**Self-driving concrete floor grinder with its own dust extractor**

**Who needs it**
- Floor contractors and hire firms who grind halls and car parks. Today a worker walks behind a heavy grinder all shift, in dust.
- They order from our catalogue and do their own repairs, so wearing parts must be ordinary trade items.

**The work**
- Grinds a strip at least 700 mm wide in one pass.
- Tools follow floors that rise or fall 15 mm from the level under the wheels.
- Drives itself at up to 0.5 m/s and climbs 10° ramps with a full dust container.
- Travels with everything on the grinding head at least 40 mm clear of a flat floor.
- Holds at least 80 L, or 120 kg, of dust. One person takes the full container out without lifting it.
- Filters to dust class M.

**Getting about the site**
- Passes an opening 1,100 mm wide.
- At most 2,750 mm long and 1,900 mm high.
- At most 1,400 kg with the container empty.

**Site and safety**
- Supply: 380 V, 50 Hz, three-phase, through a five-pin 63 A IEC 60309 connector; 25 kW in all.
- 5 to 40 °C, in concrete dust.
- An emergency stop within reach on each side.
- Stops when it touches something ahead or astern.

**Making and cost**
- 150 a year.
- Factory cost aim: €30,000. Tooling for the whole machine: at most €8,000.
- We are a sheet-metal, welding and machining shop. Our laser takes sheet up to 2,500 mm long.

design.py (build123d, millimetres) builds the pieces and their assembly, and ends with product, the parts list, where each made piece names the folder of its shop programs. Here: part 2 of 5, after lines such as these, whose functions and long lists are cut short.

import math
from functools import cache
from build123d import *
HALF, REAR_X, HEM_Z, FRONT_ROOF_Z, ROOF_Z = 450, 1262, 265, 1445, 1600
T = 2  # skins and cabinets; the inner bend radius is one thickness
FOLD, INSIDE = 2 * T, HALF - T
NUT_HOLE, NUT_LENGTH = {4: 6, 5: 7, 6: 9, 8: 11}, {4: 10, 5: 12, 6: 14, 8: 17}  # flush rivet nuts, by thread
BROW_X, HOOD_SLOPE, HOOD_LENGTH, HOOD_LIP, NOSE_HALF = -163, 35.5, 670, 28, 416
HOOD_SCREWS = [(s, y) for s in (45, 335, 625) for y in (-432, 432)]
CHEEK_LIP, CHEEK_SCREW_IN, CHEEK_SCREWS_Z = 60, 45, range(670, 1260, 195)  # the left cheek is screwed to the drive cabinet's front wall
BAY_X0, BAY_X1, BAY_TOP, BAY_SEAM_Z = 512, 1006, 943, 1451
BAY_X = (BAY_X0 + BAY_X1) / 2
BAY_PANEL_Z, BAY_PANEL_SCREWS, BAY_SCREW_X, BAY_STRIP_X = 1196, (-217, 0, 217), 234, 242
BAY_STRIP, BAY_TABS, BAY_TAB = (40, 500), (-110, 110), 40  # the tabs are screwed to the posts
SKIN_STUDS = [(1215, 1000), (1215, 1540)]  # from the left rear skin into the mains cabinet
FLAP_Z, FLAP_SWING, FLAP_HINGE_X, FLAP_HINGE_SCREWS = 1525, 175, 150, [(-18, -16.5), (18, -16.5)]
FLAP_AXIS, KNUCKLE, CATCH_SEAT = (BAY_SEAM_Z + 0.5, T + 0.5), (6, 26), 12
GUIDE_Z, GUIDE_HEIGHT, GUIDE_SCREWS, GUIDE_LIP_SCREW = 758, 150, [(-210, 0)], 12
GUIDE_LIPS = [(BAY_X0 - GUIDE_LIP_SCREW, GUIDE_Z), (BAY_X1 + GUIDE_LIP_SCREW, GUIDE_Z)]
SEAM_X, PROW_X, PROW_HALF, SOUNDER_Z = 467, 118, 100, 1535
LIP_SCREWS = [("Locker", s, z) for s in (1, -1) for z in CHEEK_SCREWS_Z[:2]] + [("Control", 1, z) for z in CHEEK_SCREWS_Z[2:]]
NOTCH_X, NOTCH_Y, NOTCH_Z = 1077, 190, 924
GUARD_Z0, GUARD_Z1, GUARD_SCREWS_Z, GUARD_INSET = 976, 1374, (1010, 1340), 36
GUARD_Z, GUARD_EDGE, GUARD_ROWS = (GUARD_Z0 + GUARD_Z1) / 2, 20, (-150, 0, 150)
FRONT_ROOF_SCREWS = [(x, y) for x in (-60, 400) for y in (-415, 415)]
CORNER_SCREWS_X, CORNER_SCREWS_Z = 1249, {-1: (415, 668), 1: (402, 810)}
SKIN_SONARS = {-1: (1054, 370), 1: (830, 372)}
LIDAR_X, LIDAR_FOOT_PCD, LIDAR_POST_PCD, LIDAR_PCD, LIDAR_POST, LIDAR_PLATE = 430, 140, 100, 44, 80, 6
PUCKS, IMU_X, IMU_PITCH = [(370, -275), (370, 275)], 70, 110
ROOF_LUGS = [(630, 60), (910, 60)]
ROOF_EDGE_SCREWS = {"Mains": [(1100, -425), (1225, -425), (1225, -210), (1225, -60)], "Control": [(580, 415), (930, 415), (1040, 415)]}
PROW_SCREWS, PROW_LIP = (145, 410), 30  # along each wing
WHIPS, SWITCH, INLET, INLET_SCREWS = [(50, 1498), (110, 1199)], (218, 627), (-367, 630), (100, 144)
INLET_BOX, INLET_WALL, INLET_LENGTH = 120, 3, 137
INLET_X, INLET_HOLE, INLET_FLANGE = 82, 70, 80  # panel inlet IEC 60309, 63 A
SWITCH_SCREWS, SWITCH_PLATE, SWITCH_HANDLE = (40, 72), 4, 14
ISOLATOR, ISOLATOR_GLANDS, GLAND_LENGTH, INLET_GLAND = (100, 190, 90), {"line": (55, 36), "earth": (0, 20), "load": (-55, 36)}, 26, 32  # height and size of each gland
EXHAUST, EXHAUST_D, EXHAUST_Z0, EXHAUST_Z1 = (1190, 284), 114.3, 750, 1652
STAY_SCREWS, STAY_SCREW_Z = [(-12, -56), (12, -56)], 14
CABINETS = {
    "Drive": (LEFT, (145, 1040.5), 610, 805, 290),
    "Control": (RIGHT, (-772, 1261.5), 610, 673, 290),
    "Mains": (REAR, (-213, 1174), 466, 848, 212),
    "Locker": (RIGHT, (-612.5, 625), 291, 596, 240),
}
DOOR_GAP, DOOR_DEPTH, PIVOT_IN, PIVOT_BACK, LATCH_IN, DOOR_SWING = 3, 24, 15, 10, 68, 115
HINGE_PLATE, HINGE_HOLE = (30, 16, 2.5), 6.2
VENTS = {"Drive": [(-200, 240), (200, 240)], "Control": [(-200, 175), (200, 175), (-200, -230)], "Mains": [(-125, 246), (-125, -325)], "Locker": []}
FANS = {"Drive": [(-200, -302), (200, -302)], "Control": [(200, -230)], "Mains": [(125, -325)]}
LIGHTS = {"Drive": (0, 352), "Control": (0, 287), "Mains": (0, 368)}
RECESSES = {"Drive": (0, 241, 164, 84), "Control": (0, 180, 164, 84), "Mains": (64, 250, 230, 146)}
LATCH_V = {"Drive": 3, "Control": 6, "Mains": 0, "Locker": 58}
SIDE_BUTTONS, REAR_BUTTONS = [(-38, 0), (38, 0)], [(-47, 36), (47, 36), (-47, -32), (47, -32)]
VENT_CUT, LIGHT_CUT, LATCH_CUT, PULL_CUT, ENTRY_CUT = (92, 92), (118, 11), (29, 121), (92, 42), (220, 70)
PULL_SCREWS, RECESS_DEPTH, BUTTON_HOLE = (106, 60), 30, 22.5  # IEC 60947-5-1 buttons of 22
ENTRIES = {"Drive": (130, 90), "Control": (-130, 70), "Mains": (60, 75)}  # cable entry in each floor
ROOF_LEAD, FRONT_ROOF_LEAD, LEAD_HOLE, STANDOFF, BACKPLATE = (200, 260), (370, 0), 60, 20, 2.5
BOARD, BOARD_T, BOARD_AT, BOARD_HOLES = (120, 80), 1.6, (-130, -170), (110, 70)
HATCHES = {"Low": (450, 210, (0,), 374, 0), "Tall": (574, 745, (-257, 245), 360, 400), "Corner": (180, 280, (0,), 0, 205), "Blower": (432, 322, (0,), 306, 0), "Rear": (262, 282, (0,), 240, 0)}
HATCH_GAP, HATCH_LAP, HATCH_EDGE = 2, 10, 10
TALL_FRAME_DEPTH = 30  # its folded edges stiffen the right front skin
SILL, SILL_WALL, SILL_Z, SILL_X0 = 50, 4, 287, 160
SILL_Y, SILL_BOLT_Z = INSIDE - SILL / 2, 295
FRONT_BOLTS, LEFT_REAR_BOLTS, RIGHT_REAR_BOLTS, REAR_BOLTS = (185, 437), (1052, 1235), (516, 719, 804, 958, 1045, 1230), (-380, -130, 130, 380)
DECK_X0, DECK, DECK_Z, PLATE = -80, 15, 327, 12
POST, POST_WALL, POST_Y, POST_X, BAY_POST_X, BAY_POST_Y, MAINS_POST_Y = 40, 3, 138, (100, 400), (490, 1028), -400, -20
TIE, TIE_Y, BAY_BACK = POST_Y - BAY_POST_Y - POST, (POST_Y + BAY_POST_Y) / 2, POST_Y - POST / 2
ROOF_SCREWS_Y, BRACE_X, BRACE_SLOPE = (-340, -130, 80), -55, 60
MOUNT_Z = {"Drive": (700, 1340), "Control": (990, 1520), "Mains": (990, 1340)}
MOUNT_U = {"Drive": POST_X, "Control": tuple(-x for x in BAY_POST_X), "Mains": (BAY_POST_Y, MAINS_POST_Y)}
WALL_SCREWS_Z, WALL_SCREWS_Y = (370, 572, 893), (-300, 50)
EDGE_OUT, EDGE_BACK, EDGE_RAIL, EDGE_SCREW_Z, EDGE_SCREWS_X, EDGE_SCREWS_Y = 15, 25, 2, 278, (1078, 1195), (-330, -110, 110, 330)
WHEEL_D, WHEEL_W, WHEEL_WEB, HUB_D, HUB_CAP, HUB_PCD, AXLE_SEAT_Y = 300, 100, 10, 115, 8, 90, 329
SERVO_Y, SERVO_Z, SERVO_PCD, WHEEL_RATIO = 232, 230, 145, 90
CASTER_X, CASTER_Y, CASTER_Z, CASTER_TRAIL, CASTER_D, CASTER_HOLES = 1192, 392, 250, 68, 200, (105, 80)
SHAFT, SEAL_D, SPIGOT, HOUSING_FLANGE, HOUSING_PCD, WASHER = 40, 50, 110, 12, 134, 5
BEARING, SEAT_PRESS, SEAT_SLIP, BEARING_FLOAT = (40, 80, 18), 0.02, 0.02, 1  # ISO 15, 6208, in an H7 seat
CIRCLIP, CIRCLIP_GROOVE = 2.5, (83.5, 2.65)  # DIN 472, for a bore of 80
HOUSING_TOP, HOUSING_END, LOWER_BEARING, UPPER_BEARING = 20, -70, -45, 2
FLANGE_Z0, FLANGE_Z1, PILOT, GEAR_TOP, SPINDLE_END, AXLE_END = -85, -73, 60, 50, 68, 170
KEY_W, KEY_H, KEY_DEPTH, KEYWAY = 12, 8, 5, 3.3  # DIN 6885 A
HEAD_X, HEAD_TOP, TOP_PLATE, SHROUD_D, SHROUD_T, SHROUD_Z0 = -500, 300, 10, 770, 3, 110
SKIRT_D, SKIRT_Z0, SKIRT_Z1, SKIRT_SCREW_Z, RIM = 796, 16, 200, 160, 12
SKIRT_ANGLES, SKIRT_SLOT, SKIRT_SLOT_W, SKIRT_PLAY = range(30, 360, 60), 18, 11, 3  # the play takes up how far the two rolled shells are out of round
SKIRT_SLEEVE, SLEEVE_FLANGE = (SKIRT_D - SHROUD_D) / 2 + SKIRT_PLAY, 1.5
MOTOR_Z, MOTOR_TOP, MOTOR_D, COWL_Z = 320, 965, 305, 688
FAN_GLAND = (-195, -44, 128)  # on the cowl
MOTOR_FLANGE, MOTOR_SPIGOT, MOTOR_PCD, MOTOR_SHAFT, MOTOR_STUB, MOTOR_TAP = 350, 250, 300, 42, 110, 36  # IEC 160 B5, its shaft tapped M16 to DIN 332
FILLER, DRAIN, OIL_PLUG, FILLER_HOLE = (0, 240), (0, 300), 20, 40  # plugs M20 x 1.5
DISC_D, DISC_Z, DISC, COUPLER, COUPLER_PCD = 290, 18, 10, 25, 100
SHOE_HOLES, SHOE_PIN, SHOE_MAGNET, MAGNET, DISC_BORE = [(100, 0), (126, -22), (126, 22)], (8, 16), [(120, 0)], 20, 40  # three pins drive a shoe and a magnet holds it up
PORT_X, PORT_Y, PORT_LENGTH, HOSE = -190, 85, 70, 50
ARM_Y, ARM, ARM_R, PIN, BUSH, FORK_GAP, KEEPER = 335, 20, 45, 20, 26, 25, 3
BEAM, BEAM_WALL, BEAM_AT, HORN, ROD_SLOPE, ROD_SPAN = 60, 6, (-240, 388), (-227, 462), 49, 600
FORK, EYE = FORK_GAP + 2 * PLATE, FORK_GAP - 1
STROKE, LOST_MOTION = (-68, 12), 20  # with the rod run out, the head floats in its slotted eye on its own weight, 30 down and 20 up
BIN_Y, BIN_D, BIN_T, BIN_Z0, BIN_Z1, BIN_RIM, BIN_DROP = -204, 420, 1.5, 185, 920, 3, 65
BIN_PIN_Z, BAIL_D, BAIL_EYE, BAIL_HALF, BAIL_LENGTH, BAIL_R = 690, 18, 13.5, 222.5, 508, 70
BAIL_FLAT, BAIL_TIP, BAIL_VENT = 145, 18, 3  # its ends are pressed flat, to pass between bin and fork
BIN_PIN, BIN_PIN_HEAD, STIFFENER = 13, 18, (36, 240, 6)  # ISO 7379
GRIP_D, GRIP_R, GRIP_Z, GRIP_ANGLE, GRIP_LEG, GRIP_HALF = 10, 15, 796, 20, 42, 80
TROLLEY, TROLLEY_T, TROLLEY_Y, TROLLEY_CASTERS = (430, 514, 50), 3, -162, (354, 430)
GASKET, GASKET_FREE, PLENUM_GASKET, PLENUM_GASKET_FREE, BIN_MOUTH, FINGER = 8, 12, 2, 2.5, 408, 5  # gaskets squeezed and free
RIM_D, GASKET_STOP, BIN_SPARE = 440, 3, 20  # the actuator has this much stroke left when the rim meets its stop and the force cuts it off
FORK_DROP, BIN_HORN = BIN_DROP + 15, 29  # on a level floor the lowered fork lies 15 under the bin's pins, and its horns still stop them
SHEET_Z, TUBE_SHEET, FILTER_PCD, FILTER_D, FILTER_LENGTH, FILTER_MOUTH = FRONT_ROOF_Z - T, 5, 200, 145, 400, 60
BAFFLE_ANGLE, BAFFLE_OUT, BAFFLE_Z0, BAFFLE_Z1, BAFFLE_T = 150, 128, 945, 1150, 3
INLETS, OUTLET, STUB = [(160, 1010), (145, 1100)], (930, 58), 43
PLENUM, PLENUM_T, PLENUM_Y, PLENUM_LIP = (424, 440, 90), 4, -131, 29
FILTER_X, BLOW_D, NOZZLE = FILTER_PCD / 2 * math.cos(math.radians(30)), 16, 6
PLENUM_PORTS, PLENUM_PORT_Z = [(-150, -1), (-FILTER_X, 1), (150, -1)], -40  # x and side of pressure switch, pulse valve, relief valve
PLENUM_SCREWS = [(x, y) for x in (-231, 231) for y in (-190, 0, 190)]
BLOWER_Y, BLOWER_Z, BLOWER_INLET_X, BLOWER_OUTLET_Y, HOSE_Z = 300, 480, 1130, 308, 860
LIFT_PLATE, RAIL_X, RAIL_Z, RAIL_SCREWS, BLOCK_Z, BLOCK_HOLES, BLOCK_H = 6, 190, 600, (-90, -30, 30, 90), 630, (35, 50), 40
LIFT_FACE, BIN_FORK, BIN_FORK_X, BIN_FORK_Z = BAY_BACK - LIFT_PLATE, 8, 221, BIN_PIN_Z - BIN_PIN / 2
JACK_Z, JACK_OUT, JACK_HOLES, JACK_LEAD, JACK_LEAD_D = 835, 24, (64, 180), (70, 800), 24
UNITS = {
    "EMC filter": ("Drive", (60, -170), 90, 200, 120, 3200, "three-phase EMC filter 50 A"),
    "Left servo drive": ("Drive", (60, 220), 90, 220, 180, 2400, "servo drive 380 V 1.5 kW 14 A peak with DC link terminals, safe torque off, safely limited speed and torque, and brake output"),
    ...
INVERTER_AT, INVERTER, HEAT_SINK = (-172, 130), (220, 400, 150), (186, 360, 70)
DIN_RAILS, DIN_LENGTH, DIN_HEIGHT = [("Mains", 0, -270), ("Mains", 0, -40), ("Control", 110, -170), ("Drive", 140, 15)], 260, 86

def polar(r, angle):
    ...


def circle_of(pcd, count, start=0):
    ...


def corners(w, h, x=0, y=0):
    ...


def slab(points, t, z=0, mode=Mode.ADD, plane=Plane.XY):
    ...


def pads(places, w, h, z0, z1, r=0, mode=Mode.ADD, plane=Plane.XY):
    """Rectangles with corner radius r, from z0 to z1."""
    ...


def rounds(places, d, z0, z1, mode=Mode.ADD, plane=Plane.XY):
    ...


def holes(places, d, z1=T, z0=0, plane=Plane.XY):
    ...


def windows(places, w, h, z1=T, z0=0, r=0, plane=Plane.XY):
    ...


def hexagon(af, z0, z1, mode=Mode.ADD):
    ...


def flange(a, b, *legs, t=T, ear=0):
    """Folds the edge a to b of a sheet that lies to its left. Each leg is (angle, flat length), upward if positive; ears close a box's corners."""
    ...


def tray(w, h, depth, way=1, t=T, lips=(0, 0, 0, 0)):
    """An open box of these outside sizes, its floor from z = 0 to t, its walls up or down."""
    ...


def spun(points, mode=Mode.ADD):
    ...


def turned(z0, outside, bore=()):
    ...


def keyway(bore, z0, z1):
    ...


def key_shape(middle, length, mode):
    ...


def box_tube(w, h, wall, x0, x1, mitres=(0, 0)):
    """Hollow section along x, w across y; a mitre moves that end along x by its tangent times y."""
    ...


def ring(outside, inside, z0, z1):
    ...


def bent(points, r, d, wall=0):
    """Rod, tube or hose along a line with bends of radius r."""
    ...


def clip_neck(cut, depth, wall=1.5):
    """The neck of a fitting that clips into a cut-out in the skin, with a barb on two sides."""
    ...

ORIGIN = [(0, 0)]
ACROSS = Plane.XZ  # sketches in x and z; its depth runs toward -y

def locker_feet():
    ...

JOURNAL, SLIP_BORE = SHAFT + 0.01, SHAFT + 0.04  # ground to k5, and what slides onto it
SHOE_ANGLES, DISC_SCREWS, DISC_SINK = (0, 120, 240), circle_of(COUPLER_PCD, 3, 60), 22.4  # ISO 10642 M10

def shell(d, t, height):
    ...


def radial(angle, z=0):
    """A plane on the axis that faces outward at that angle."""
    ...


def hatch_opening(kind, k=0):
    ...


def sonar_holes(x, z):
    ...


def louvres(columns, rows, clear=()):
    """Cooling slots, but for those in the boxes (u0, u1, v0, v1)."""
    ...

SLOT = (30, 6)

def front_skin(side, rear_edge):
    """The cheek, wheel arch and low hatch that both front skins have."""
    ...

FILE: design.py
def make_right_front_skin():
    top, edge = FRONT_ROOF_Z - T - FOLD, SEAM_X - FOLD
    with BuildPart() as part:
        front_skin(1, [(SEAM_X - 1, HEM_Z), (SEAM_X - 1, DECK_Z), (edge, DECK_Z), (edge, top), (BROW_X + 8, top)])
        flange((edge, top), (BROW_X + 12, top), (90, 44))
        flange((edge, DECK_Z + T), (edge, top), (90, CHEEK_LIP - T))
        holes([(z, T + CHEEK_SCREW_IN) for _, s, z in LIP_SCREWS if s > 0], 6.6, SEAM_X, SEAM_X - T, Plane.YZ)
        holes([(x, HALF - y) for x, y in FRONT_ROOF_SCREWS if y > 0], NUT_HOLE[5], -top, -FRONT_ROOF_Z, ACROSS)
        hatch_opening("Tall")
    return part.part


def make_left_rear_skin():
    with BuildPart() as part:
        slab([(BAY_X1, HEM_Z), (REAR_X, HEM_Z), (REAR_X, ROOF_Z - T), (BAY_X1, ROOF_Z - T)], T)
        hatch_opening("Corner")
        holes([(x, SILL_BOLT_Z) for x in LEFT_REAR_BOLTS], 9)
        holes([(CORNER_SCREWS_X, z) for z in CORNER_SCREWS_Z[-1]], 5.5)
        holes([(x, EDGE_SCREW_Z) for x in EDGE_SCREWS_X], 4.5)
        holes(SKIN_STUDS, 4)
        holes(GUIDE_LIPS[1:], NUT_HOLE[4])
        sonar_holes(*SKIN_SONARS[-1])
    return part.part


def make_right_rear_skin():
    locker = SEAM_X + CABINETS["Locker"][2]
    edge = locker + FOLD
    with BuildPart() as part:
        slab([(SEAM_X, HEM_Z), (REAR_X, HEM_Z), (REAR_X, NOTCH_Z - FOLD), (edge, NOTCH_Z - FOLD), (edge, DECK_Z), (SEAM_X, DECK_Z)], T)
        flange((edge, NOTCH_Z - FOLD), (edge, DECK_Z + T), (90, CHEEK_LIP - T))
        holes([(z, T + CHEEK_SCREW_IN) for _, s, z in LIP_SCREWS if s < 0], 6.6, locker + T, locker, Plane.YZ)
        flange((REAR_X - T - 0.5, NOTCH_Z - FOLD), (NOTCH_X, NOTCH_Z - FOLD), (90, HALF - NOTCH_Y - FOLD))
        holes([(EXHAUST[0], HALF - EXHAUST[1])], EXHAUST_D + 0.7, FOLD - NOTCH_Z, -NOTCH_Z, ACROSS)
        hatch_opening("Blower")
        holes([(x, SILL_BOLT_Z) for x in RIGHT_REAR_BOLTS], 9)
        holes([(CORNER_SCREWS_X, z) for z in CORNER_SCREWS_Z[1]], 5.5)
        holes([(x, EDGE_SCREW_Z) for x in EDGE_SCREWS_X], 4.5)
        sonar_holes(*SKIN_SONARS[1])
        windows(louvres(range(843, 1220, 60), range(345, 530, 24), [(780, 885, 330, 410)]), *SLOT)
    return part.part


def make_rear_skin():
    _, (u, v), w, h, _ = CABINETS["Mains"]
    edge, notch = INSIDE - FOLD, NOTCH_Y - FOLD
    behind_switch = [middle + s * (size + slot) / 2 for middle, size, slot in zip(SWITCH, ISOLATOR, SLOT) for s in (-1, 1)]
    with BuildPart() as part:
        slab([(-edge, HEM_Z), (edge, HEM_Z), (edge, NOTCH_Z), (notch, NOTCH_Z), (notch, ROOF_Z - T), (u + w / 2, ROOF_Z - T), (u + w / 2, v - h / 2), (-edge, v - h / 2)], T)
        flange((-edge, v - h / 2 - 4), (-edge, DECK_Z + 6), (-90, 18))
        flange((edge, DECK_Z + 6), (edge, NOTCH_Z - 8), (-90, 18))
        flange((notch, NOTCH_Z + 4), (notch, ROOF_Z - T), (-90, REAR_X - NOTCH_X - FOLD - 1))
        for side, heights in CORNER_SCREWS_Z.items():
            holes([(z, CORNER_SCREWS_X - REAR_X + T) for z in heights], NUT_HOLE[5], side * (INSIDE - 1) + 1, side * (INSIDE - 1) - 1, Plane.YZ)
        holes([(z, T - GUARD_INSET) for z in GUARD_SCREWS_Z], NUT_HOLE[5], NOTCH_Y, NOTCH_Y - T, Plane.YZ)
        hatch_opening("Rear")
        holes([(y, SILL_BOLT_Z) for y in REAR_BOLTS], 9)
        holes([INLET], LEAD_HOLE)
        holes(corners(*INLET_SCREWS, *INLET), NUT_HOLE[5])
        holes(WHIPS, 12.5)
        holes([SWITCH], BUTTON_HOLE)
        holes(corners(*SWITCH_SCREWS, *SWITCH) + [(y, EDGE_SCREW_Z) for y in EDGE_SCREWS_Y], 4.5)
        windows(louvres(range(-400, -280, 55), range(345, 540, 24)) + louvres(range(-225, 20, 55), (345, 369, 393))
                + louvres(range(65, 420, 66), range(345, 880, 24), [behind_switch]), *SLOT)
    return part.part


def make_exhaust_guard():
    wide, deep, high = HALF - NOTCH_Y, REAR_X - NOTCH_X, GUARD_Z1 - GUARD_Z0
    rows = range(30, high - 20, 24)
    with BuildPart() as part:
        slab([(1, 0), (wide - FOLD, 0), (wide - FOLD, high), (1, high)], T)
        flange((wide - FOLD, 0), (wide - FOLD, high), (-90, deep - FOLD - 1))
        windows(louvres((65, 130, 195), rows), *SLOT)
        windows([(v, w) for w, v in louvres((-60, -120), rows)], *SLOT[::-1], wide, wide - T, plane=Plane.YZ)
        holes([(GUARD_EDGE, high / 2 + v) for v in GUARD_ROWS], 4.5)
        holes([(high / 2 + v, T + GUARD_EDGE - deep) for v in GUARD_ROWS], 4.5, wide, wide - T, Plane.YZ)
    return part.part


def make_guard_bracket():
    half = (GUARD_Z1 - GUARD_Z0) / 2 - 10
    with BuildPart() as part:
        slab([(FOLD, -half), (GUARD_EDGE + 12, -half), (GUARD_EDGE + 12, half), (FOLD, half)], T)
        flange((FOLD, half), (FOLD, -half), (-90, GUARD_INSET + 4))
        holes([(GUARD_EDGE, v) for v in GUARD_ROWS], NUT_HOLE[4])
        holes([(z - GUARD_Z, FOLD - GUARD_INSET) for z in GUARD_SCREWS_Z], 5.5, T, 0, Plane.YZ)
    return part.part


def make_exhaust_stay():
    with BuildPart() as part:
        slab([(-22, -66, 4), (22, -66, 4), (22, -FOLD), (-22, -FOLD)], T)
        flange((22, -FOLD), (-22, -FOLD), (90, STAY_SCREW_Z + 4))
        holes(STAY_SCREWS, 5.5)
        holes([(0, STAY_SCREW_Z)], 5.5, T, 0, ACROSS)
    return part.part


def make_hood():
    short = FOLD * math.tan(math.radians(HOOD_SLOPE / 2))
    with BuildPart() as part:
        slab([(-HOOD_LENGTH, -HALF, 5), (-short, -HALF), (-short, HALF), (-HOOD_LENGTH, HALF, 5)], T)
        windows([(-HOOD_LENGTH, 0)], 2 * FOLD, 2 * NOSE_HALF)
        windows([(-HOOD_LENGTH, s * (NOSE_HALF + T / 2)) for s in (-1, 1)], 4 * FOLD, T)
        flange((FOLD - HOOD_LENGTH, NOSE_HALF), (FOLD - HOOD_LENGTH, -NOSE_HALF), (-90, HOOD_LIP - T))  # stiffens the nose and rounds its edge
        flange((-short, -HALF), (-short, HALF), (-HOOD_SLOPE, HOOD_LIP - short))
        holes([(-s, y) for s, y in HOOD_SCREWS], 5.5)
    return part.part


def make_front_roof():
    with BuildPart() as part:
        slab([(BROW_X + HOOD_LIP + 1, -HALF), (SEAM_X - 1, -HALF), (SEAM_X - 1, HALF), (BROW_X + HOOD_LIP + 1, HALF)], T)
        holes(FRONT_ROOF_SCREWS + [(IMU_X, s * IMU_PITCH / 2) for s in (-1, 1)], 5.5)
        holes([(IMU_X, 0)], 20)
        holes([FRONT_ROOF_LEAD], LEAD_HOLE)
    return part.part


WING_SCREWS = [(PROW_X + (along + PROW_LIP / 2) / math.sqrt(2), s * (PROW_HALF + (along - PROW_LIP / 2) / math.sqrt(2))) for along in PROW_SCREWS for s in (-1, 1)]
BOW_SCREWS = [(x, y) for x in BAY_POST_X for y in ROOF_SCREWS_Y]
HIGH_ROOF_SCREWS = BOW_SCREWS + ROOF_EDGE_SCREWS["Mains"] + ROOF_EDGE_SCREWS["Control"] + WING_SCREWS


def make_high_roof():
    wing = PROW_X + HALF - PROW_HALF
    with BuildPart() as part:
        slab([(PROW_X, -PROW_HALF), (wing, -HALF), (REAR_X, -HALF, 2), (REAR_X, NOTCH_Y, 2), (NOTCH_X, NOTCH_Y), (NOTCH_X, HALF, 2), (wing, HALF), (PROW_X, PROW_HALF)], T)
        holes(HIGH_ROOF_SCREWS, 5.5)
        holes([(EXHAUST[0] + u, EXHAUST[1] - EXHAUST_D / 2 + v) for u, v in STAY_SCREWS], NUT_HOLE[5])
        holes([(LIDAR_X, 0)], 60)
        holes([(LIDAR_X + x, y) for x, y in circle_of(LIDAR_FOOT_PCD, 3, 180)] + [(x + u, y) for x, y in ROOF_LUGS for u in (-24, 24)], NUT_HOLE[4])
        holes(ROOF_LUGS, 25)
        holes(PUCKS, 12.5)
    return part.part


def make_roof_cover():
    with BuildPart() as part:
        pads(ORIGIN, 66, 40, 0, T, 6)
        holes([(-24, 0), (24, 0)], 4.5)
    return part.part


def make_prow():
    short, high = FOLD * math.tan(math.radians(22.5)), ROOF_Z - T - FRONT_ROOF_Z
    wing, edge = (SEAM_X - 3 - PROW_X) * math.sqrt(2) - short, PROW_HALF - short
    with BuildPart() as part:
        slab(corners(2 * edge, high, 0, high / 2), T)
        flange((edge, 0), (edge, high), (-45, wing))
        flange((-edge, high), (-edge, 0), (-45, wing))
        windows([(0, SOUNDER_Z - FRONT_ROOF_Z)], 60, 60)
        for s in (-1, 1):  # a lip on each wing takes the roof's screws
            face = Pos(s * PROW_HALF, 0, T) * Rot(0, s * 45, 0) * Pos(s * wing / 2, high - FOLD, -T)
            windows([(0, FOLD)], wing - 80, 2 * FOLD, plane=Plane(face))
            windows([(u * (wing - 80 + T) / 2, T) for u in (-1, 1)], T, 2 * FOLD, plane=Plane(face))
            with Locations(face):
                flange((wing / 2 - 40, 0), (40 - wing / 2, 0), (-90, PROW_LIP - FOLD))
        holes([(y, PROW_X + T - x) for x, y in WING_SCREWS], NUT_HOLE[5], T - high, -high, ACROSS)
    return part.part


def knuckle_notches(v):
    windows([(s * FLAP_HINGE_X, v) for s in (-1, 1)], KNUCKLE[1] + 2, KNUCKLE[0] + 2)


def make_bay_panel():
    with BuildPart() as part:
        pads([(0, (BAY_TOP + BAY_SEAM_Z - 1) / 2)], BAY_X1 - BAY_X0 - 2 * HATCH_GAP, BAY_SEAM_Z - 1 - BAY_TOP, 0, T, 2)
        holes([(s * BAY_SCREW_X, BAY_PANEL_Z + v) for s in (-1, 1) for v in BAY_PANEL_SCREWS], 5.5)
        knuckle_notches(FLAP_AXIS[0])
        holes([(s * FLAP_HINGE_X + u, FLAP_AXIS[0] + v) for s in (-1, 1) for u, v in FLAP_HINGE_SCREWS], 4.5)
    return part.part


def pull_holes(heights):
    windows([(0, v) for v in heights], *PULL_CUT, r=3)
    holes([p for v in heights for p in corners(*PULL_SCREWS, 0, v)], NUT_HOLE[4])


def make_filter_hatch():
    with BuildPart() as part:  # it opens on the filters' relief valve and pressure switch
        pads(ORIGIN, BAY_X1 - BAY_X0 - 2 * HATCH_GAP, 2 * (FLAP_Z - BAY_SEAM_Z - 2), 0, T, 2)
        knuckle_notches(FLAP_AXIS[0] - FLAP_Z)
        pull_holes([0])
    return part.part


BAY_TAB_X, BAY_TAB_REACH = BAY_POST_X[0] + POST / 2 - BAY_X + BAY_STRIP_X, INSIDE - T + BAY_POST_Y


def make_bay_strip():
    root = BAY_TAB_X + FOLD
    with BuildPart() as part:
        pads(ORIGIN, *BAY_STRIP, 0, T)
        holes([(BAY_STRIP_X - BAY_SCREW_X, v) for v in BAY_PANEL_SCREWS], NUT_HOLE[5])
        for v in BAY_TABS:
            windows([(root - 15, v)], 30, BAY_TAB)
            windows([(root - 15, v + s * (BAY_TAB + T) / 2) for s in (-1, 1)], 30 + FOLD, T)
            flange((root, v + BAY_TAB / 2), (root, v - BAY_TAB / 2), (-90, BAY_TAB_REACH + 10))
        holes([(v, -BAY_TAB_REACH) for v in BAY_TABS], 6.6, BAY_TAB_X + T, BAY_TAB_X, Plane.YZ)
    return part.part


WALL_SCREWS = [(BAY_POST_Y, z) for z in WALL_SCREWS_Z] + [(y, SILL_Z) for y in WALL_SCREWS_Y]


def make_bay_wall():
    with BuildPart() as part:
        slab([(-INSIDE, HEM_Z), (LIFT_FACE - 1, HEM_Z), (LIFT_FACE - 1, BAY_TOP), (-INSIDE, BAY_TOP)], T)
        holes(WALL_SCREWS, 6.6)
        holes([(OUTLET[1], HOSE_Z)], 66)
        holes([(-HALF - u, GUIDE_Z + v) for u, v in GUIDE_SCREWS], NUT_HOLE[4])
    return part.part


def make_bin_guide():
    with BuildPart() as part:
        slab(corners(230, GUIDE_HEIGHT, -115), T)
        flange((0, -GUIDE_HEIGHT / 2), (0, GUIDE_HEIGHT / 2), (-90, 19))
        holes(GUIDE_SCREWS, 4.5)
        holes([(0, -GUIDE_LIP_SCREW)], 4.5, FOLD, 0, Plane.YZ)
    return part.part


def hatch_screws(kind):
    w, h, _, across, up = HATCHES[kind]
    return (corners(across, h - 2 * HATCH_EDGE) if across else []) + (corners(w - 2 * HATCH_EDGE, up) if up else [])


def hatch(kind, slots=()):
    w, h, pulls, *_ = HATCHES[kind]
    with BuildPart() as part:
        pads(ORIGIN, w, h, 0, T, 2)
        holes(hatch_screws(kind), 4.5)
        pull_holes(pulls)
        windows(slots, *SLOT)
    return part.part


def hatch_frame(kind, depth=0):
    w, h, *_ = HATCHES[kind]
    outside = w + 2 * (HATCH_GAP + HATCH_LAP), h + 2 * (HATCH_GAP + HATCH_LAP)
    with BuildPart() as part:
        if depth:
            tray(*outside, depth, -1)
        else:
            pads(ORIGIN, *outside, 0, T, 3)
        windows(ORIGIN, w - 50, h - 50, r=5)
        holes(hatch_screws(kind), NUT_HOLE[4])
    return part.part


def make_low_hatch():
    return hatch("Low")


def make_tall_hatch():
    return hatch("Tall")


def make_corner_hatch():
    return hatch("Corner")


def make_blower_hatch():
    return hatch("Blower", louvres(range(-165, 170, 66), range(-120, 125, 24), [(-85, 85, -50, 50)]))


def make_rear_hatch():
    return hatch("Rear", louvres(range(-84, 90, 56), range(-96, 100, 24), [(-90, 90, -50, 50)]))


def make_low_hatch_frame():
    return hatch_frame("Low")


def make_tall_hatch_frame():
    return hatch_frame("Tall", TALL_FRAME_DEPTH)


def make_corner_hatch_frame():
    return hatch_frame("Corner")


def make_blower_hatch_frame():
    return hatch_frame("Blower")


def make_rear_hatch_frame():
    return hatch_frame("Rear")


def make_inlet_box():
    with BuildPart() as part:
        box_tube(INLET_BOX, INLET_BOX, INLET_WALL, 0, INLET_LENGTH)
        holes([(INLET_X, 0)], INLET_HOLE, 0, -INLET_BOX, ACROSS)
        holes(corners(INLET_FLANGE, INLET_FLANGE, INLET_X), NUT_HOLE[5], 0, -INLET_BOX, ACROSS)
    return part.part


def make_inlet_foot():
    with BuildPart() as part:
        pads(ORIGIN, INLET_BOX + 14, INLET_BOX + 42, 0, INLET_WALL, 5)
        holes(ORIGIN, INLET_GLAND + 0.3, INLET_WALL)
        holes(corners(*INLET_SCREWS), 5.5, INLET_WALL)
    return part.part


def make_inlet_cap():
    with BuildPart() as part:
        pads(ORIGIN, INLET_BOX, INLET_BOX, 0, INLET_WALL, 2 * INLET_WALL)
    return part.part


def make_lidar_foot():
    with BuildPart() as part:
        ring(LIDAR_FOOT_PCD + 30, 20, 0, LIDAR_PLATE)
        holes(circle_of(LIDAR_FOOT_PCD, 3, 180) + circle_of(LIDAR_PCD, 3), 4.5, LIDAR_PLATE)
        holes(circle_of(LIDAR_POST_PCD, 3), 4, LIDAR_PLATE)
    return part.part


def make_lidar_cap():
    with BuildPart() as part:
        rounds(ORIGIN, LIDAR_POST_PCD + 14, 0, LIDAR_PLATE)
        holes(circle_of(LIDAR_POST_PCD, 3), 4.5, LIDAR_PLATE)
    return part.part


# Cabinets and doors

def mounts(kind):
    u0, v0 = CABINETS[kind][1]
    return [(u - u0, v - v0) for u in MOUNT_U[kind] for v in MOUNT_Z[kind]]


def door_size(kind):
    return tuple(s - 2 * (T + DOOR_GAP) for s in CABINETS[kind][2:4])


def pivot_u(kind):
    return door_size(kind)[0] / 2 - PIVOT_IN


def latch_at(kind):
    return LATCH_IN - door_size(kind)[0] / 2, LATCH_V[kind]


LATCH_SPINDLE, LATCH_STUDS, LATCH_KEEPER, KEEPER_BACK = 40, [(0, -70), (0, 70)], (16, 50, 3), 28.7


def cabinet_box(kind):
    """The box with its pivot holes, the slot for the latch's keeper, its mounts, its cable entry and the holes for the skins' lips."""
    _, (_, v), w, h, depth = CABINETS[kind]
    tray(w, h, depth)  # drawn as folded; its corner gaps are then welded shut
    holes([(pivot_u(kind), depth - PIVOT_BACK)], HINGE_HOLE, h, -h, ACROSS)
    windows([(LATCH_V[kind] + LATCH_SPINDLE, depth - KEEPER_BACK + LATCH_KEEPER[2] / 2)], LATCH_KEEPER[1] + 0.4, LATCH_KEEPER[2] + 0.4, 0, -w, plane=Plane.YZ)
    if kind in ENTRIES:
        holes(mounts(kind), 8.7)
        windows([ENTRIES[kind]], *ENTRY_CUT, h, 0, plane=ACROSS)
    for s, z in [(s, z) for owner, s, z in LIP_SCREWS if owner == kind]:
        holes([(z - v, depth - CHEEK_SCREW_IN)], NUT_HOLE[6], s * w / 2 + T, s * w / 2 - T, Plane.YZ)


def make_drive_cabinet():
    _, (u, v), w, h, depth = CABINETS["Drive"]
    with BuildPart() as part:
        cabinet_box("Drive")
        holes([(x - u, depth - INSIDE - y) for x, y in FRONT_ROOF_SCREWS if y < 0], NUT_HOLE[5], 0, -h, ACROSS)
        holes([(z - v, depth - CHEEK_SCREW_IN) for z in CHEEK_SCREWS_Z], NUT_HOLE[6], 0, -w, Plane.YZ)
        windows([INVERTER_AT], HEAT_SINK[0] + 4, HEAT_SINK[1] + 4, r=3)
        holes(unit_screws(INVERTER_AT, *INVERTER), NUT_HOLE[5])
    return part.part


def make_control_cabinet():
    _, (u, v), w, h, depth = CABINETS["Control"]
    with BuildPart() as part:
        cabinet_box("Control")
        holes([(z - v, depth + T - GUARD_INSET) for z in GUARD_SCREWS_Z], NUT_HOLE[5], 0, -w, Plane.YZ)
        holes([ROOF_LEAD], LEAD_HOLE)
        holes([(-x - u, y - INSIDE + depth) for x, y in ROOF_EDGE_SCREWS["Control"]], NUT_HOLE[5], 0, -h, ACROSS)
    return part.part


def make_mains_cabinet():
    _, (u, v), w, h, depth = CABINETS["Mains"]
    back = REAR_X - T - depth
    with BuildPart() as part:
        cabinet_box("Mains")
        holes([(y - u, x - back) for x, y in ROOF_EDGE_SCREWS["Mains"]], NUT_HOLE[5], 0, -h, ACROSS)
        holes([(z - v, x - back) for x, z in SKIN_STUDS], 4.8, 0, -w, Plane.YZ)
    return part.part


def make_locker_cabinet():
    _, (u, _), _, h, depth = CABINETS["Locker"]
    with BuildPart() as part:  # holds the yoke's two prop pins, and the tablet and spare shoes or a travel battery
        cabinet_box("Locker")
        holes([(-x - u, y - INSIDE + depth) for x, y in locker_feet()], NUT_HOLE[5], h, 0, ACROSS)
    return part.part


def door(kind):
    w, h = door_size(kind)
    with BuildPart() as part:
        tray(w, h, DOOR_DEPTH, -1)
        holes([(pivot_u(kind), -PIVOT_BACK)], 10.2, h, -h, ACROSS)
        windows([latch_at(kind)], *LATCH_CUT, r=10)
        holes([(latch_at(kind)[0] + u, latch_at(kind)[1] + v) for u, v in LATCH_STUDS], 4)
        if kind in LIGHTS:
            windows(VENTS[kind] + FANS[kind], *VENT_CUT)
            windows([LIGHTS[kind]], *LIGHT_CUT)
            windows([RECESSES[kind][:2]], *RECESSES[kind][2:])
    return part.part


def make_drive_door():
    return door("Drive")


def make_control_door():
    return door("Control")


def make_mains_door():
    return door("Mains")


def make_locker_door():
    return door("Locker")


def make_latch_keeper():
    with BuildPart() as part:
        pads([(LATCH_KEEPER[0] / 2, 0)], *LATCH_KEEPER[:2], 0, LATCH_KEEPER[2])
    return part.part


def make_hinge_plate():
    with BuildPart() as part:  # lined up with the wall's hole on a pin and welded, it more than doubles the pivot's bearing
        pads(ORIGIN, *HINGE_PLATE[:2], 0, HINGE_PLATE[2], 3)
        holes(ORIGIN, HINGE_HOLE, HINGE_PLATE[2])
    return part.part


def recess(kind, buttons):
    with BuildPart() as part:
        tray(RECESSES[kind][2] + 2 * T, RECESSES[kind][3] + 2 * T, RECESS_DEPTH)
        holes(buttons, BUTTON_HOLE)
    return part.part


def make_side_recess():
    return recess("Drive", SIDE_BUTTONS)


def make_rear_recess():
    return recess("Mains", REAR_BUTTONS)


HINGE_FACE = DOOR_GAP - HINGE_PLATE[2] - 0.3
HINGE_BUSH = (-11, [(15, -T), (10, HINGE_FACE)], [(5.98, HINGE_FACE)])


def make_hinge_bush():
    with BuildPart() as part:
        turned(*HINGE_BUSH[:2])
        holes(ORIGIN, *HINGE_BUSH[2][0], HINGE_BUSH[0])
    return part.part


def unit_screws(centre, w, h, *_):
    return corners(w - 30, h + 20, *centre)[:: 1 if w > 200 else 2]


def din_screws(u, v):
    return [(u + s * (DIN_LENGTH / 2 - 5), v) for s in (-1, 1)]


def backplate_blank(kind, inset=20):
    _, _, w, h, _ = CABINETS[kind]
    pads([((inset - 8) / 2, 0)], w - inset - 8, h - 40, 0, BACKPLATE, 5)  # it comes out past the latch's keeper
    holes(mounts(kind), 6.6, BACKPLATE)
    holes([p for unit in UNITS.values() if unit[0] == kind for p in unit_screws(*unit[1:])], NUT_HOLE[5], BACKPLATE)
    holes([p for where, u, v in DIN_RAILS if where == kind for p in din_screws(u, v)], NUT_HOLE[4], BACKPLATE)


def make_drive_backplate():
    with BuildPart() as part:
        backplate_blank("Drive", INVERTER[0] + 27)  # beside the inverter
    return part.part


def make_control_backplate():
    _, (_, v), w, _, _ = CABINETS["Control"]
    with BuildPart() as part:
        backplate_blank("Control")
        windows([(w / 2, z - v) for kind, _, z in LIP_SCREWS if kind == "Control"], 2 * (NUT_LENGTH[6] + 4), 30, BACKPLATE, r=5)  # these notches pass the skin lip's rivet nuts
        holes(corners(*BOARD_HOLES, *BOARD_AT), 4.2, BACKPLATE)
        holes([ROOF_LEAD], LEAD_HOLE, BACKPLATE)
    return part.part


def make_mains_backplate():
    with BuildPart() as part:
        backplate_blank("Mains")
    return part.part


def make_io_board():
    with BuildPart() as part:
        pads(ORIGIN, *BOARD, 0, BOARD_T)
        holes(corners(*BOARD_HOLES), 3.2, BOARD_T)
    return part.part

# Extractor and bin

FILTER_Z = BIN_Z1 + GASKET + BIN_RIM
FILTERS = circle_of(FILTER_PCD, 3, 90)


def make_filter_shell():
    with BuildPart() as part:
        add(shell(BIN_D, BIN_T, SHEET_Z - FILTER_Z))
        for angle, z in INLETS:
            holes(ORIGIN, HOSE + 0.4, BIN_D, 0, radial(angle, z - FILTER_Z))
    return part.part


def make_inlet_baffle():
    r, root = BIN_D / 2 - BIN_T, BAFFLE_OUT + 2 * BAFFLE_T
    half = math.sqrt(r**2 - root**2)
    with BuildPart() as part:  # takes the hoses' jets and turns the grit down into the bin
        rounds(ORIGIN, 2 * r, 0, BAFFLE_T)
        split(bisect_by=Plane.YZ.offset(root))
        flange((root, half), (root, -half), (-90, BAFFLE_Z1 - BAFFLE_Z0 - BAFFLE_T), t=BAFFLE_T)
    return part.part


def make_hose_stub():
    return shell(HOSE, T, STUB)


def make_exhaust_pipe():
    with BuildPart() as part:
        ring(EXHAUST_D, EXHAUST_D - 2 * T, 0, EXHAUST_Z1 - EXHAUST_Z0)
        holes([(0, 25)], 6.6, 0, -EXHAUST_D, ACROSS)
        holes([(0, ROOF_Z + STAY_SCREW_Z - EXHAUST_Z0)], NUT_HOLE[5], EXHAUST_D, 0, ACROSS)
    return part.part


def plenum_outline(t, longer=0):
    pads([(0, -longer / 2)], PLENUM[0] + 2 * PLENUM_LIP + 4, PLENUM[1] + 16 + longer, 0, t, 5)
    holes(PLENUM_SCREWS, 6.6, t)


def make_tube_sheet():
    centres = [(x, y + BIN_Y - PLENUM_Y) for x, y in FILTERS]
    with BuildPart() as part:
        plenum_outline(TUBE_SHEET, 62)
        holes(centres, FILTER_MOUTH, TUBE_SHEET)
        holes([(OUTLET[0] - BAY_X, OUTLET[1] - PLENUM_Y)], HOSE - 2 * T, TUBE_SHEET)
    return part.part


def make_plenum_gasket():
    with BuildPart() as part:
        plenum_outline(PLENUM_GASKET_FREE)
        windows(ORIGIN, PLENUM[0] - 14, PLENUM[1] - 14, PLENUM_GASKET_FREE, r=5)
    return part.part


def make_plenum():
    with BuildPart() as part:
        tray(*PLENUM, -1, PLENUM_T, (0, PLENUM_LIP, 0, PLENUM_LIP))  # drawn as folded; its corner gaps are then welded airtight
        holes(PLENUM_SCREWS, 6.6, 0, -PLENUM[2])
        for x, side in PLENUM_PORTS:
            holes([(x, PLENUM_PORT_Z)], BUTTON_HOLE, 0, -side * PLENUM[1], ACROSS)
    return part.part


BLOW_TURN = -FILTER_PCD / 4 - 54  # from the valve over one filter, across, and back over the other two
BLOW_PIPE = [(-FILTER_X, PLENUM_Y + PLENUM[1] / 2 + 10 - BIN_Y, 0), (-FILTER_X, BLOW_TURN, 0),
             *[((FILTER_PCD / 2 - y) * math.tan(math.radians(30)), y, 0) for y in (BLOW_TURN, FILTER_PCD / 2 + 30)]]
BLOW_R = 26


def make_blow_pipe():
    with BuildPart() as part:
        bent(BLOW_PIPE, BLOW_R, BLOW_D, T)
        holes(FILTERS, NOZZLE, 0, -BLOW_D)
    return part.part


def make_bin_shell():
    with BuildPart() as part:
        add(shell(BIN_D, BIN_T, BIN_Z1 - BIN_RIM - BIN_Z0))
        holes([(0, BIN_PIN_Z - BIN_Z0)], BIN_BOSS_HOLE, BIN_D, -BIN_D, Plane.YZ)
    return part.part


def make_rim_ring():
    return shell(RIM_D, (RIM_D - BIN_MOUTH) / 2, BIN_RIM)


def make_rim_band():
    return shell(RIM_D, GASKET_STOP, GASKET)  # it covers the gasket and sets its squeeze


def make_bin_gasket():
    return shell(RIM_D - 2 * GASKET_STOP - 2, 10, GASKET_FREE)


def make_bin_trolley():
    with BuildPart() as part:  # its top is the bin's floor
        tray(*TROLLEY, -1, TROLLEY_T)
        holes(corners(*TROLLEY_CASTERS), 9, TROLLEY_T)
    return part.part


BIN_BOSS, BIN_BOSS_HOLE = (-14, [(20, 0), (28, 3)]), 20.3
BIN_GRIP = [(*polar(r, a - 90), 0) for r, a in ((BIN_D / 2, -GRIP_ANGLE), (BIN_D / 2 + GRIP_LEG, -GRIP_ANGLE), (BIN_D / 2 + GRIP_LEG, GRIP_ANGLE), (BIN_D / 2, GRIP_ANGLE))]
TROLLEY_GRIP = [(-GRIP_HALF, 0, 0), (-GRIP_HALF, -35, 0), (GRIP_HALF, -35, 0), (GRIP_HALF, 0, 0)]
BAIL = [(-BAIL_HALF, BAIL_TIP, 0), (-BAIL_HALF, -BAIL_LENGTH, 0), (BAIL_HALF, -BAIL_LENGTH, 0), (BAIL_HALF, BAIL_TIP, 0)]


def make_bin_boss():
    with BuildPart() as part:
        turned(*BIN_BOSS)
        holes(ORIGIN, 10, 3, BIN_BOSS[0])
    return part.part


def make_bin_stiffener():
    with BuildPart() as part:  # spreads the pin's moment over the shell
        pads(ORIGIN, *STIFFENER[:2], 0, STIFFENER[2], 8)
        holes(ORIGIN, BIN_BOSS_HOLE, STIFFENER[2])
    return part.part


def make_centring_finger():
    wall, mouth = math.sqrt((BIN_D / 2 - BIN_T) ** 2 - (FINGER / 2) ** 2), BIN_MOUTH / 2 - 1.5
    with BuildPart() as part:  # centres the rising bin and keeps it on its fork
        slab([(wall, 0), (wall, 45), (wall - 8, 45), (wall - 30, 0), (wall - 30, -45, 3), (mouth - 14, -45, 3), (mouth, -16), (mouth, 0)], FINGER)
    return part.part


def make_bin_grip():
    with BuildPart() as part:
        bent(BIN_GRIP, GRIP_R, GRIP_D)
    return part.part


def make_trolley_grip():
    with BuildPart() as part:
        bent(TROLLEY_GRIP, GRIP_R, GRIP_D)
    return part.part


def make_bin_bail():
    wide, flat_end = math.pi * (BAIL_D - T) / 2 + T, BAIL_FLAT - BAIL_TIP
    round_again = flat_end + 1.2 * BAIL_D
    with BuildPart() as part:
        bent([(-BAIL_HALF, -round_again, 0), *BAIL[1:3], (BAIL_HALF, -round_again, 0)], BAIL_R, BAIL_D, T)
        for s in (-1, 1):
            with BuildSketch(ACROSS.offset(flat_end)) as flat, Locations((s * (BAIL_HALF - BAIL_D / 2 + T), 0)):
                SlotOverall(wide, 2 * T, rotation=90)
            with BuildSketch(ACROSS.offset(round_again)), Locations((s * BAIL_HALF, 0)):
                Circle(BAIL_D / 2)
            loft()
            extrude(flat.sketch, amount=BAIL_FLAT, dir=(0, 1, 0))
        holes(ORIGIN, BAIL_EYE, BIN_D, -BIN_D, Plane.YZ)
        holes([(0, -BAIL_LENGTH)], BAIL_VENT, 0, -BAIL_D)
    return part.part


def make_bin_lift_plate():
    with BuildPart() as part:
        pads([(0, 655)], TIE + 2 * POST, 610, 0, LIFT_PLATE, 5)
        holes([(x - BAY_X, z) for x in BAY_POST_X for z in WALL_SCREWS_Z], 6.6, LIFT_PLATE)
        holes([(s * RAIL_X, RAIL_Z + v) for s in (-1, 1) for v in RAIL_SCREWS] + corners(*JACK_HOLES, 0, JACK_Z), 6, LIFT_PLATE)
        holes([JACK_LEAD], JACK_LEAD_D, LIFT_PLATE)
    return part.part


def make_bin_fork_back():
    with BuildPart() as part:
        pads(ORIGIN, 2 * (BIN_FORK_X + BIN_FORK), 2 * (BIN_FORK_Z - BLOCK_Z), 0, BIN_FORK)
        holes([p for s in (-1, 1) for p in corners(*BLOCK_HOLES, s * RAIL_X)], 6.6, BIN_FORK)
    return part.part


def make_bin_fork_arm():
    back, deep = LIFT_FACE - BLOCK_H - BIN_FORK - BIN_Y, 2 * (BIN_FORK_Z - BLOCK_Z)
    with BuildPart() as part:  # the bin's pin lies on it by its shoulder, the head outside, as far in as the horn
        slab([(-60, -6, 3), (-60, -30, 5), (back, -deep), (back, 0), (40, 0), (30, BIN_HORN, 3), (BIN_PIN / 2, BIN_HORN, 3), (BIN_PIN / 2, 0), (-35, 0)], BIN_FORK)
    return part.part


def make_bin_fork_lug():
    with BuildPart() as part:
        slab(corners(60, 34, 0, JACK_OUT - BLOCK_H + 17), BIN_FORK)
        holes(ORIGIN, 9, BIN_FORK)
    return part.part



HEADS = {"ISO4762": {3: (5.5, 3), 4: (7, 4), 5: (8.5, 5), 6: (10, 6), 8: (13, 8), 10: (16, 10), 16: (24, 16)},
         "ISO7380": {4: (7.6, 2.2), 5: (9.5, 2.75), 6: (10.5, 3.3), 8: (14, 4.4)}, "ISO4017": {10: (16, 6.4), 16: (24, 10)}}


@cache
def make_screw(name):
    standard, size = name.split()
    d, length = map(int, size[1:].split("x"))
    with BuildPart() as part:
        rounds(ORIGIN, d, -length, 0)
        across, high = HEADS[standard][d] if standard in HEADS else (d, 0)
        if standard == "ISO4017":
            hexagon(across, 0, high)
        else:
            if standard == "ISO10642":
                spun([(0, 0), (0, -1.12 * d), (1.12 * d, 0)])
            elif standard == "ISO7380":
                spun([(0, 0), (across / 2, 0), (across / 2, high / 5), (across / 3.2, high), (0, high)])
            else:
                rounds(ORIGIN, across, 0, high)
            hexagon(d * (0.8 if standard == "ISO4762" else 0.55), high - 0.4 * d, high, Mode.SUBTRACT)
    return part.part


def make_nut(d, af, high):
    with BuildPart() as part:
        hexagon(af, 0, high)
        holes(ORIGIN, d, high)
    return part.part


def make_oil_plug(high):
    with BuildPart() as part:
        turned(-10, [(OIL_PLUG, 0), (25, 3)])
        hexagon(19, 3, high)
    return part.part


def make_blanking_plug():
    with BuildPart() as part:
        turned(-2, [(FILLER_HOLE + 2, 0), (FILLER_HOLE, TOP_PLATE), (FILLER_HOLE + 8, TOP_PLATE + 2)])
        holes(ORIGIN, FILLER_HOLE - 6, TOP_PLATE, -2)
    return part.part


def make_rivet_nut(d):
    with BuildPart() as part:  # without the bulge that setting gives it
        ring(NUT_HOLE[d], d, -NUT_LENGTH[d], 0)
    return part.part


def make_earth_stud():
    with BuildPart() as part:
        rounds(ORIGIN, 18, 0, 1)  # the lug's bare seat
        rounds(ORIGIN, 6, 1, 12)
    return part.part


LUG_END = (26, 0, 5)


def make_earth_lug():
    with BuildPart() as part:
        pads([(4, 0)], 21, 12, 1, 2, 5)
        rounds([LUG_END[1:]], 8, 12, LUG_END[0], plane=Plane.YZ)
        holes(ORIGIN, 6.4, 2)
    return part.part


def make_dowel(d, length):
    with BuildPart() as part:
        turned(0, [(d, length)])
    return part.part


def make_bearing_ring(size, inner):
    bore, outside, width = size
    middle = bore + 0.32 * (outside - bore)
    play = 0 if inner else 0.03
    track = [(middle / 2 + play, 0), (middle / 2 + play, width / 3 - play), (middle / 2 + 4 + play, width / 3 - play)]
    rim = (bore if inner else outside) / 2
    with BuildPart() as part:
        spun([(rim, 0), *track, *[(r, width - z) for r, z in track[::-1]], (rim, width)])
    return part.part


def make_circlip():
    outside, lug = CIRCLIP_GROOVE[0], BEARING[1] / 2 - 3.5
    with BuildPart() as part:
        rounds(ORIGIN, outside, -CIRCLIP, 0)
        holes([(1.5, 0)], outside - 11, 0, -CIRCLIP)
        rounds([polar(lug, 20), polar(lug, -20)], 8, -CIRCLIP, 0)
        slab([(0, 0), polar(outside, -15), polar(outside, 15)], CIRCLIP, -CIRCLIP, Mode.SUBTRACT)
        holes([polar(lug, 20), polar(lug, -20)], 3, 0, -CIRCLIP)
    return part.part


SEAL_OUTSIDE = BEARING[1] + 0.3  # ISO 6194: the rubber jacket's press


def make_shaft_cap():
    with BuildPart() as part:
        rounds(ORIGIN, SEAL_OUTSIDE, 0, 8)
        holes(ORIGIN, BEARING[1] - 6, 8, 2)
    return part.part


def make_key(middle, length):
    with BuildPart() as part:
        key_shape(middle, length, Mode.ADD)
    return part.part


def make_drive_wheel():
    outer = AXLE_SEAT_Y - HALF
    with BuildPart() as part:
        spun([(PILOT / 2, FLANGE_Z0), (PILOT / 2, FLANGE_Z0 - WHEEL_WEB), (73, FLANGE_Z0 - WHEEL_WEB), (73, outer, 3), (WHEEL_D / 2, outer, 10),
              (WHEEL_D / 2, outer + WHEEL_W, 10), (90, outer + WHEEL_W), (90, FLANGE_Z0)])
        holes(circle_of(HUB_PCD, 6), 11, FLANGE_Z0, outer)
    return part.part


SERVO_FACE = Plane((0, SERVO_Z - WHEEL_D / 2, AXLE_SEAT_Y - SERVO_Y), (1, 0, 0), (0, 1, 0))


def make_wheel_reducer():
    top = SERVO_Z - WHEEL_D / 2
    with BuildPart() as part:
        slab([(-70, top), (-70, -70, 25), (70, -70, 25), (70, top)], AXLE_END - 4 - PLATE, PLATE)
        holes(ORIGIN, SPIGOT + 2, HOUSING_TOP + 2)
        holes(ORIGIN, 60.1, AXLE_END)
        holes(circle_of(HOUSING_PCD, 4, 45), 10, PLATE + 22)
        holes(ORIGIN, 110.1, 0, -5, SERVO_FACE)
        holes(ORIGIN, 36.1, 0, -top, SERVO_FACE)
        holes(circle_of(SERVO_PCD, 4, 45), 8, 0, -18, SERVO_FACE)
    return part.part


def make_reducer_output():
    with BuildPart() as part:
        turned(HOUSING_TOP, [(50, HOUSING_TOP + 3), (60, AXLE_END)], [(SLIP_BORE, AXLE_END)])
        keyway(SHAFT, HOUSING_TOP, AXLE_END)
    return part.part


def make_reducer_input():
    with BuildPart() as part:
        rounds(ORIGIN, 36, -49.9, -6)
        holes(ORIGIN, 22, 0, -46)
        windows([(10, 0)], 7.4, 6, 0, -46)
    return part.part


def make_wheel_servo():
    with BuildPart() as part:
        pads(ORIGIN, 130, 130, 0, 185, 8)
        windows(corners(128, 128), 44, 44, 185, 13, 6)
        rounds(ORIGIN, 110, -4, 0)
        rounds(ORIGIN, 96, 185, 215)
        pads([(30, 0)], 8, 30, 215, 275, 2)  # the brake's hand release, behind the low hatch
        pads([(73, 0)], 16, 60, 140, 175, 3)  # power and encoder sockets
        holes(circle_of(SERVO_PCD, 4, 45), 9, 13)
        holes(ORIGIN, 22.1, 170, -4)
        holes(ORIGIN, 71, 126, 24)
    return part.part


def make_servo_rotor():
    with BuildPart() as part:
        turned(-45, [(22, 25), (70, 125), (22, 165)])
        pads([(10, 0)], 7, 6, -42, -10)
    return part.part


def make_caster_plate():
    with BuildPart() as part:
        pads(ORIGIN, 135, 110, -9, 0, 8)
        rounds(ORIGIN, 100, -20, -8)
        holes(corners(*CASTER_HOLES), 11, 0, -9)
        holes(ORIGIN, 40.1, 0, -20)
        holes(ORIGIN, 61, 0, -7)
    return part.part


CASTER_AXLE = (CASTER_TRAIL, CASTER_D / 2 - CASTER_Z)


def make_caster_fork():
    x, z = CASTER_AXLE
    with BuildPart() as part:
        turned(-42, [(92, -20), (40, -6.9), (60, -1)])
        pads([(-14, 0)], 104, 80, -46, -40, 4)
        for s in (-1, 1):
            slab([(-62, -42), (-68, -100, 8), (-42, -108, 8), (-25, -85), (5, -115, 18), (30, -85), (34, -42)], 5, s * 37.5 - 2.5, plane=ACROSS)
            slab([(-28, -85, 8), (x - 2, z - 28, 14), (x + 26, z + 4, 14), (5, -58, 8)], 6, s * 32 - 3, plane=ACROSS)
        rounds([(-45, 0)], 40, -96, -44)  # the spring
        pads([(-48, 0)], 34, 72, -100, -94)
        rounds([CASTER_AXLE], 20, -35, 35, plane=ACROSS)
        for (u, v), af, face in (((x, z), 19, 35), ((5, -88), 19, 40), ((12, -60), 10, 40)):  # the heads and nuts of axle, pivot and stop bolts
            for start in (face, -face - 7):
                slab([(u + a, v + b) for a, b in circle_of(af / math.cos(math.pi / 6), 6)], 7, start, plane=ACROSS)
    return part.part


def make_caster_wheel():
    half = [(10.05, 28.5), (24, 28.5), (26, 16), (74, 16), (78, 25), (CASTER_D / 2, 25, 7)]
    with BuildPart() as part:
        spun(half + [(r, -z, *rest) for r, z, *rest in half[::-1]])
    return part.part


def make_antistatic_strap():
    drop = SILL / 2 - SILL_Z + 1
    with BuildPart() as part:
        slab([(18, 0), (-22, 0, 8), (-22, -165, 150), (150, drop), (151.5, drop + 2.6), (-19, -163.3, 147), (-19, -3, 5), (18, -3)], 40, -20, plane=ACROSS)
        pads([(-20.5, 0)], 7, 44, -50, -12, 1)  # its crimped ferrule
        holes(ORIGIN, 9, 0, -3)
    return part.part


def make_fan_gland():
    with BuildPart() as part:
        turned(-6, [(20, 0), (26, 22)])
        hexagon(30, 0, 8)
    return part.part


def make_grinding_motor():
    top = COWL_Z - MOTOR_Z
    with BuildPart() as part:
        turned(-5, [(MOTOR_SPIGOT - 0.05, 0), (MOTOR_FLANGE, 17), (226, 72), (256, top + 20)])
        with BuildSketch(Plane.XY.offset(80)), PolarLocations(136, 36):
            Rectangle(28, 7)
        extrude(amount=top - 80)
        with BuildSketch(Plane.XY.offset(36)), PolarLocations(0, 4), PolarLocations(130, 5, -20, 50):  # between the bolts the fins run on down
            Rectangle(40, 7)
        extrude(amount=44)
        for angle in (260, 280):  # the rating plate's rivets
            rounds([(0, 240), (0, 280)], 6, 149, 152, plane=radial(angle))
        pads([(-140, 0)], 60, 120, 120, 245, 6)
        pads([(-202, 0)], 78, 160, 102, 262, 8)  # terminal box
        pads([(-244, 0)], 8, 168, 98, 266, 3)
        rounds(corners(146, 146, 0, 182), 10, -252, -248, plane=Plane.YZ)  # its lid's screws
        slab([(u - 202, v + 175) for u, v in circle_of(42, 6)], 8, 80, plane=ACROSS)  # the cable's gland
        rounds([(-202, 175)], 32, 80, 102, plane=ACROSS)
        holes(ORIGIN, MOTOR_SPIGOT - 30, 3, -5)
        holes(ORIGIN, MOTOR_SHAFT + 3.1, top, -5)
        holes(ORIGIN, 171, 301, 99)
        holes(circle_of(MOTOR_PCD, 4, 45), 19, 17)
    return part.part


def make_motor_cowl():
    high = MOTOR_TOP - COWL_Z
    with BuildPart() as part:
        spun([(138, 0), (MOTOR_D / 2, 0), (MOTOR_D / 2, high, 32), (0, high), (0, high - 3), (138, high - 3, 24)])
        rounds(circle_of(270, 4, 45), 24, 0, 20)  # the air passes between these lugs and down the fins
        holes(ORIGIN, 256, 20)
        for s in (-1, 1):
            slab([(s * 142, 0), (s * 160, 0), (s * 160, 240), (s * MOTOR_D / 2, 240)], 200, -100, Mode.SUBTRACT, Plane.YZ)
        for d in range(220, 60, -40):  # the fan's grille
            spun(corners(10, 8, d / 2 - 5, high - 3), Mode.SUBTRACT)
        for size in ((230, 8), (8, 230)):
            pads(ORIGIN, *size, high - 3, high)
        pads([(-155, 0)], 24, 104, 78, 182, 4)
        pads([(-195, 0)], 62, 88, 87, 169, 5)  # the fan's terminal box
        rounds(corners(68, 62, 0, 128), 8, -229, -226, plane=Plane.YZ)
        holes([FAN_GLAND[::2]], 20, -FAN_GLAND[1], -FAN_GLAND[1] - 10, ACROSS)
        for angle in range(45, 360, 90):  # the screws that hold the cowl
            rounds(ORIGIN, 11, MOTOR_D / 2 - 1, MOTOR_D / 2 + 4, plane=radial(angle, 14))
    return part.part


def make_motor_rotor():
    with BuildPart() as part:
        turned(-MOTOR_STUB, [(MOTOR_SHAFT, 0), (MOTOR_SHAFT + 3, 100), (170, 300), (MOTOR_SHAFT + 3, 360)])
        holes(ORIGIN, 16, MOTOR_TAP - MOTOR_STUB, -MOTOR_STUB)
        pads([(MOTOR_SHAFT / 2 - 1, 0)], KEY_H, KEY_W, -102, -12)
    return part.part


def make_rubber_coupler():
    with BuildPart() as part:
        turned(-6, [(DISC_BORE - 0.3, 0), (150, COUPLER)])
        holes(ORIGIN, PILOT, COUPLER, COUPLER - 10)
        holes(circle_of(COUPLER_PCD, 3), 11, COUPLER)
        holes(DISC_SCREWS, 10, 20)
    return part.part


def make_diamond_shoe():
    with BuildPart() as part:
        slab([(88, -22, 4), (139, -38, 4), (139, 38, 4), (88, 22, 4)], 8, DISC_Z - 8)
        pads([(124, -15), (124, 15)], 40, 12, 0, DISC_Z - 8)
        holes(SHOE_HOLES, SHOE_PIN[0] + 0.2, DISC_Z, DISC_Z - 7)
    return part.part


def make_skirt_spacer():
    with BuildPart() as part:  # it goes in on its screw from outside, through the skirt's slot
        ring(SKIRT_SLOT_W - 1, 6.4, 0, SKIRT_SLEEVE)
        ring(16, 6.4, SKIRT_SLEEVE, SKIRT_SLEEVE + SLEEVE_FLANGE)
    return part.part


def make_skirt_seal():
    r, tip = SHROUD_D / 2, SKIRT_D / 2 - T + 0.4
    with BuildPart() as part:  # its lip leans upward: it leads the skirt in, and the suction presses it on
        spun([(r, 8), (r + 3, 8), (tip, 28), (tip, 36), (tip - 2, 36), (tip - 2, 28.5), (r + 3, 13.5), (r + 3, 28), (r, 28)])
    return part.part


def make_o_ring(bore, cord):
    with BuildPart() as part:
        Torus((bore + cord) / 2, cord / 2)
    return part.part


def rod_eye(z, toward, slot=0):
    rounds([(0, z)], 44, -EYE / 2, EYE / 2, plane=ACROSS)
    pads([(0, z + toward * (64 + slot) / 2)], 40, 64 + slot, -EYE / 2, EYE / 2, plane=ACROSS)
    holes([(0, z)], PIN, EYE, -EYE, ACROSS)
    if slot:
        holes([(0, z + toward * slot)], PIN, EYE, -EYE, ACROSS)
        windows([(0, z + toward * slot / 2)], PIN, slot, EYE, -EYE, plane=ACROSS)


PISTON = (225, 240)


def make_lift_actuator():
    with BuildPart() as part:
        rod_eye(0, 1)
        pads([(42, 0)], 172, 88, 50, 110, 25)
        pads(ORIGIN, 88, 88, 110, 335, 12)  # round the screw lie 28 disc springs 80 x 41 x 4
        rounds([(86, 0)], 78, 110, 270)
        holes(ORIGIN, 40.1, 335, PISTON[0])
        holes(ORIGIN, 50.1, PISTON[1] + STROKE[1], PISTON[0] + STROKE[0])
    return part.part


def make_lift_rod():
    with BuildPart() as part:
        turned(PISTON[0], [(50, PISTON[1]), (40, ROD_SPAN - LOST_MOTION - 95), (48, ROD_SPAN - LOST_MOTION - 55)])
        rod_eye(ROD_SPAN, -1, LOST_MOTION)
    return part.part


def make_vent(depth=14):
    with BuildPart() as part:
        clip_neck(VENT_CUT, depth)
        pads(ORIGIN, 116, 116, T, T + 9, 4)
        windows([(0, v) for v in range(-42, 43, 12)], 94, 6, T + 9, T)
        pads(ORIGIN, 90, 86, -3, 0)  # the mat
    return part.part


def make_filter_fan():
    with BuildPart() as part:
        add(make_vent(42))
        pads(ORIGIN, 90, 86, -42, -17)
        holes(ORIGIN, 82, -17, -42)
        rounds(ORIGIN, 36, -42, -17)
        pads(ORIGIN, 88, 6, -42, -38)
    return part.part


def make_light_bar():
    with BuildPart() as part:
        clip_neck(LIGHT_CUT, 14, 1.2)
        pads(ORIGIN, 126, 17, T, T + 5, 3)
    return part.part


def make_sounder():
    with BuildPart() as part:
        clip_neck((60, 60), 30)
        pads(ORIGIN, 84, 84, T, T + 14, 18)
        for d in (66, 44, 22):
            spun(corners(5, 4, d / 2, T + 13), Mode.SUBTRACT)
    return part.part
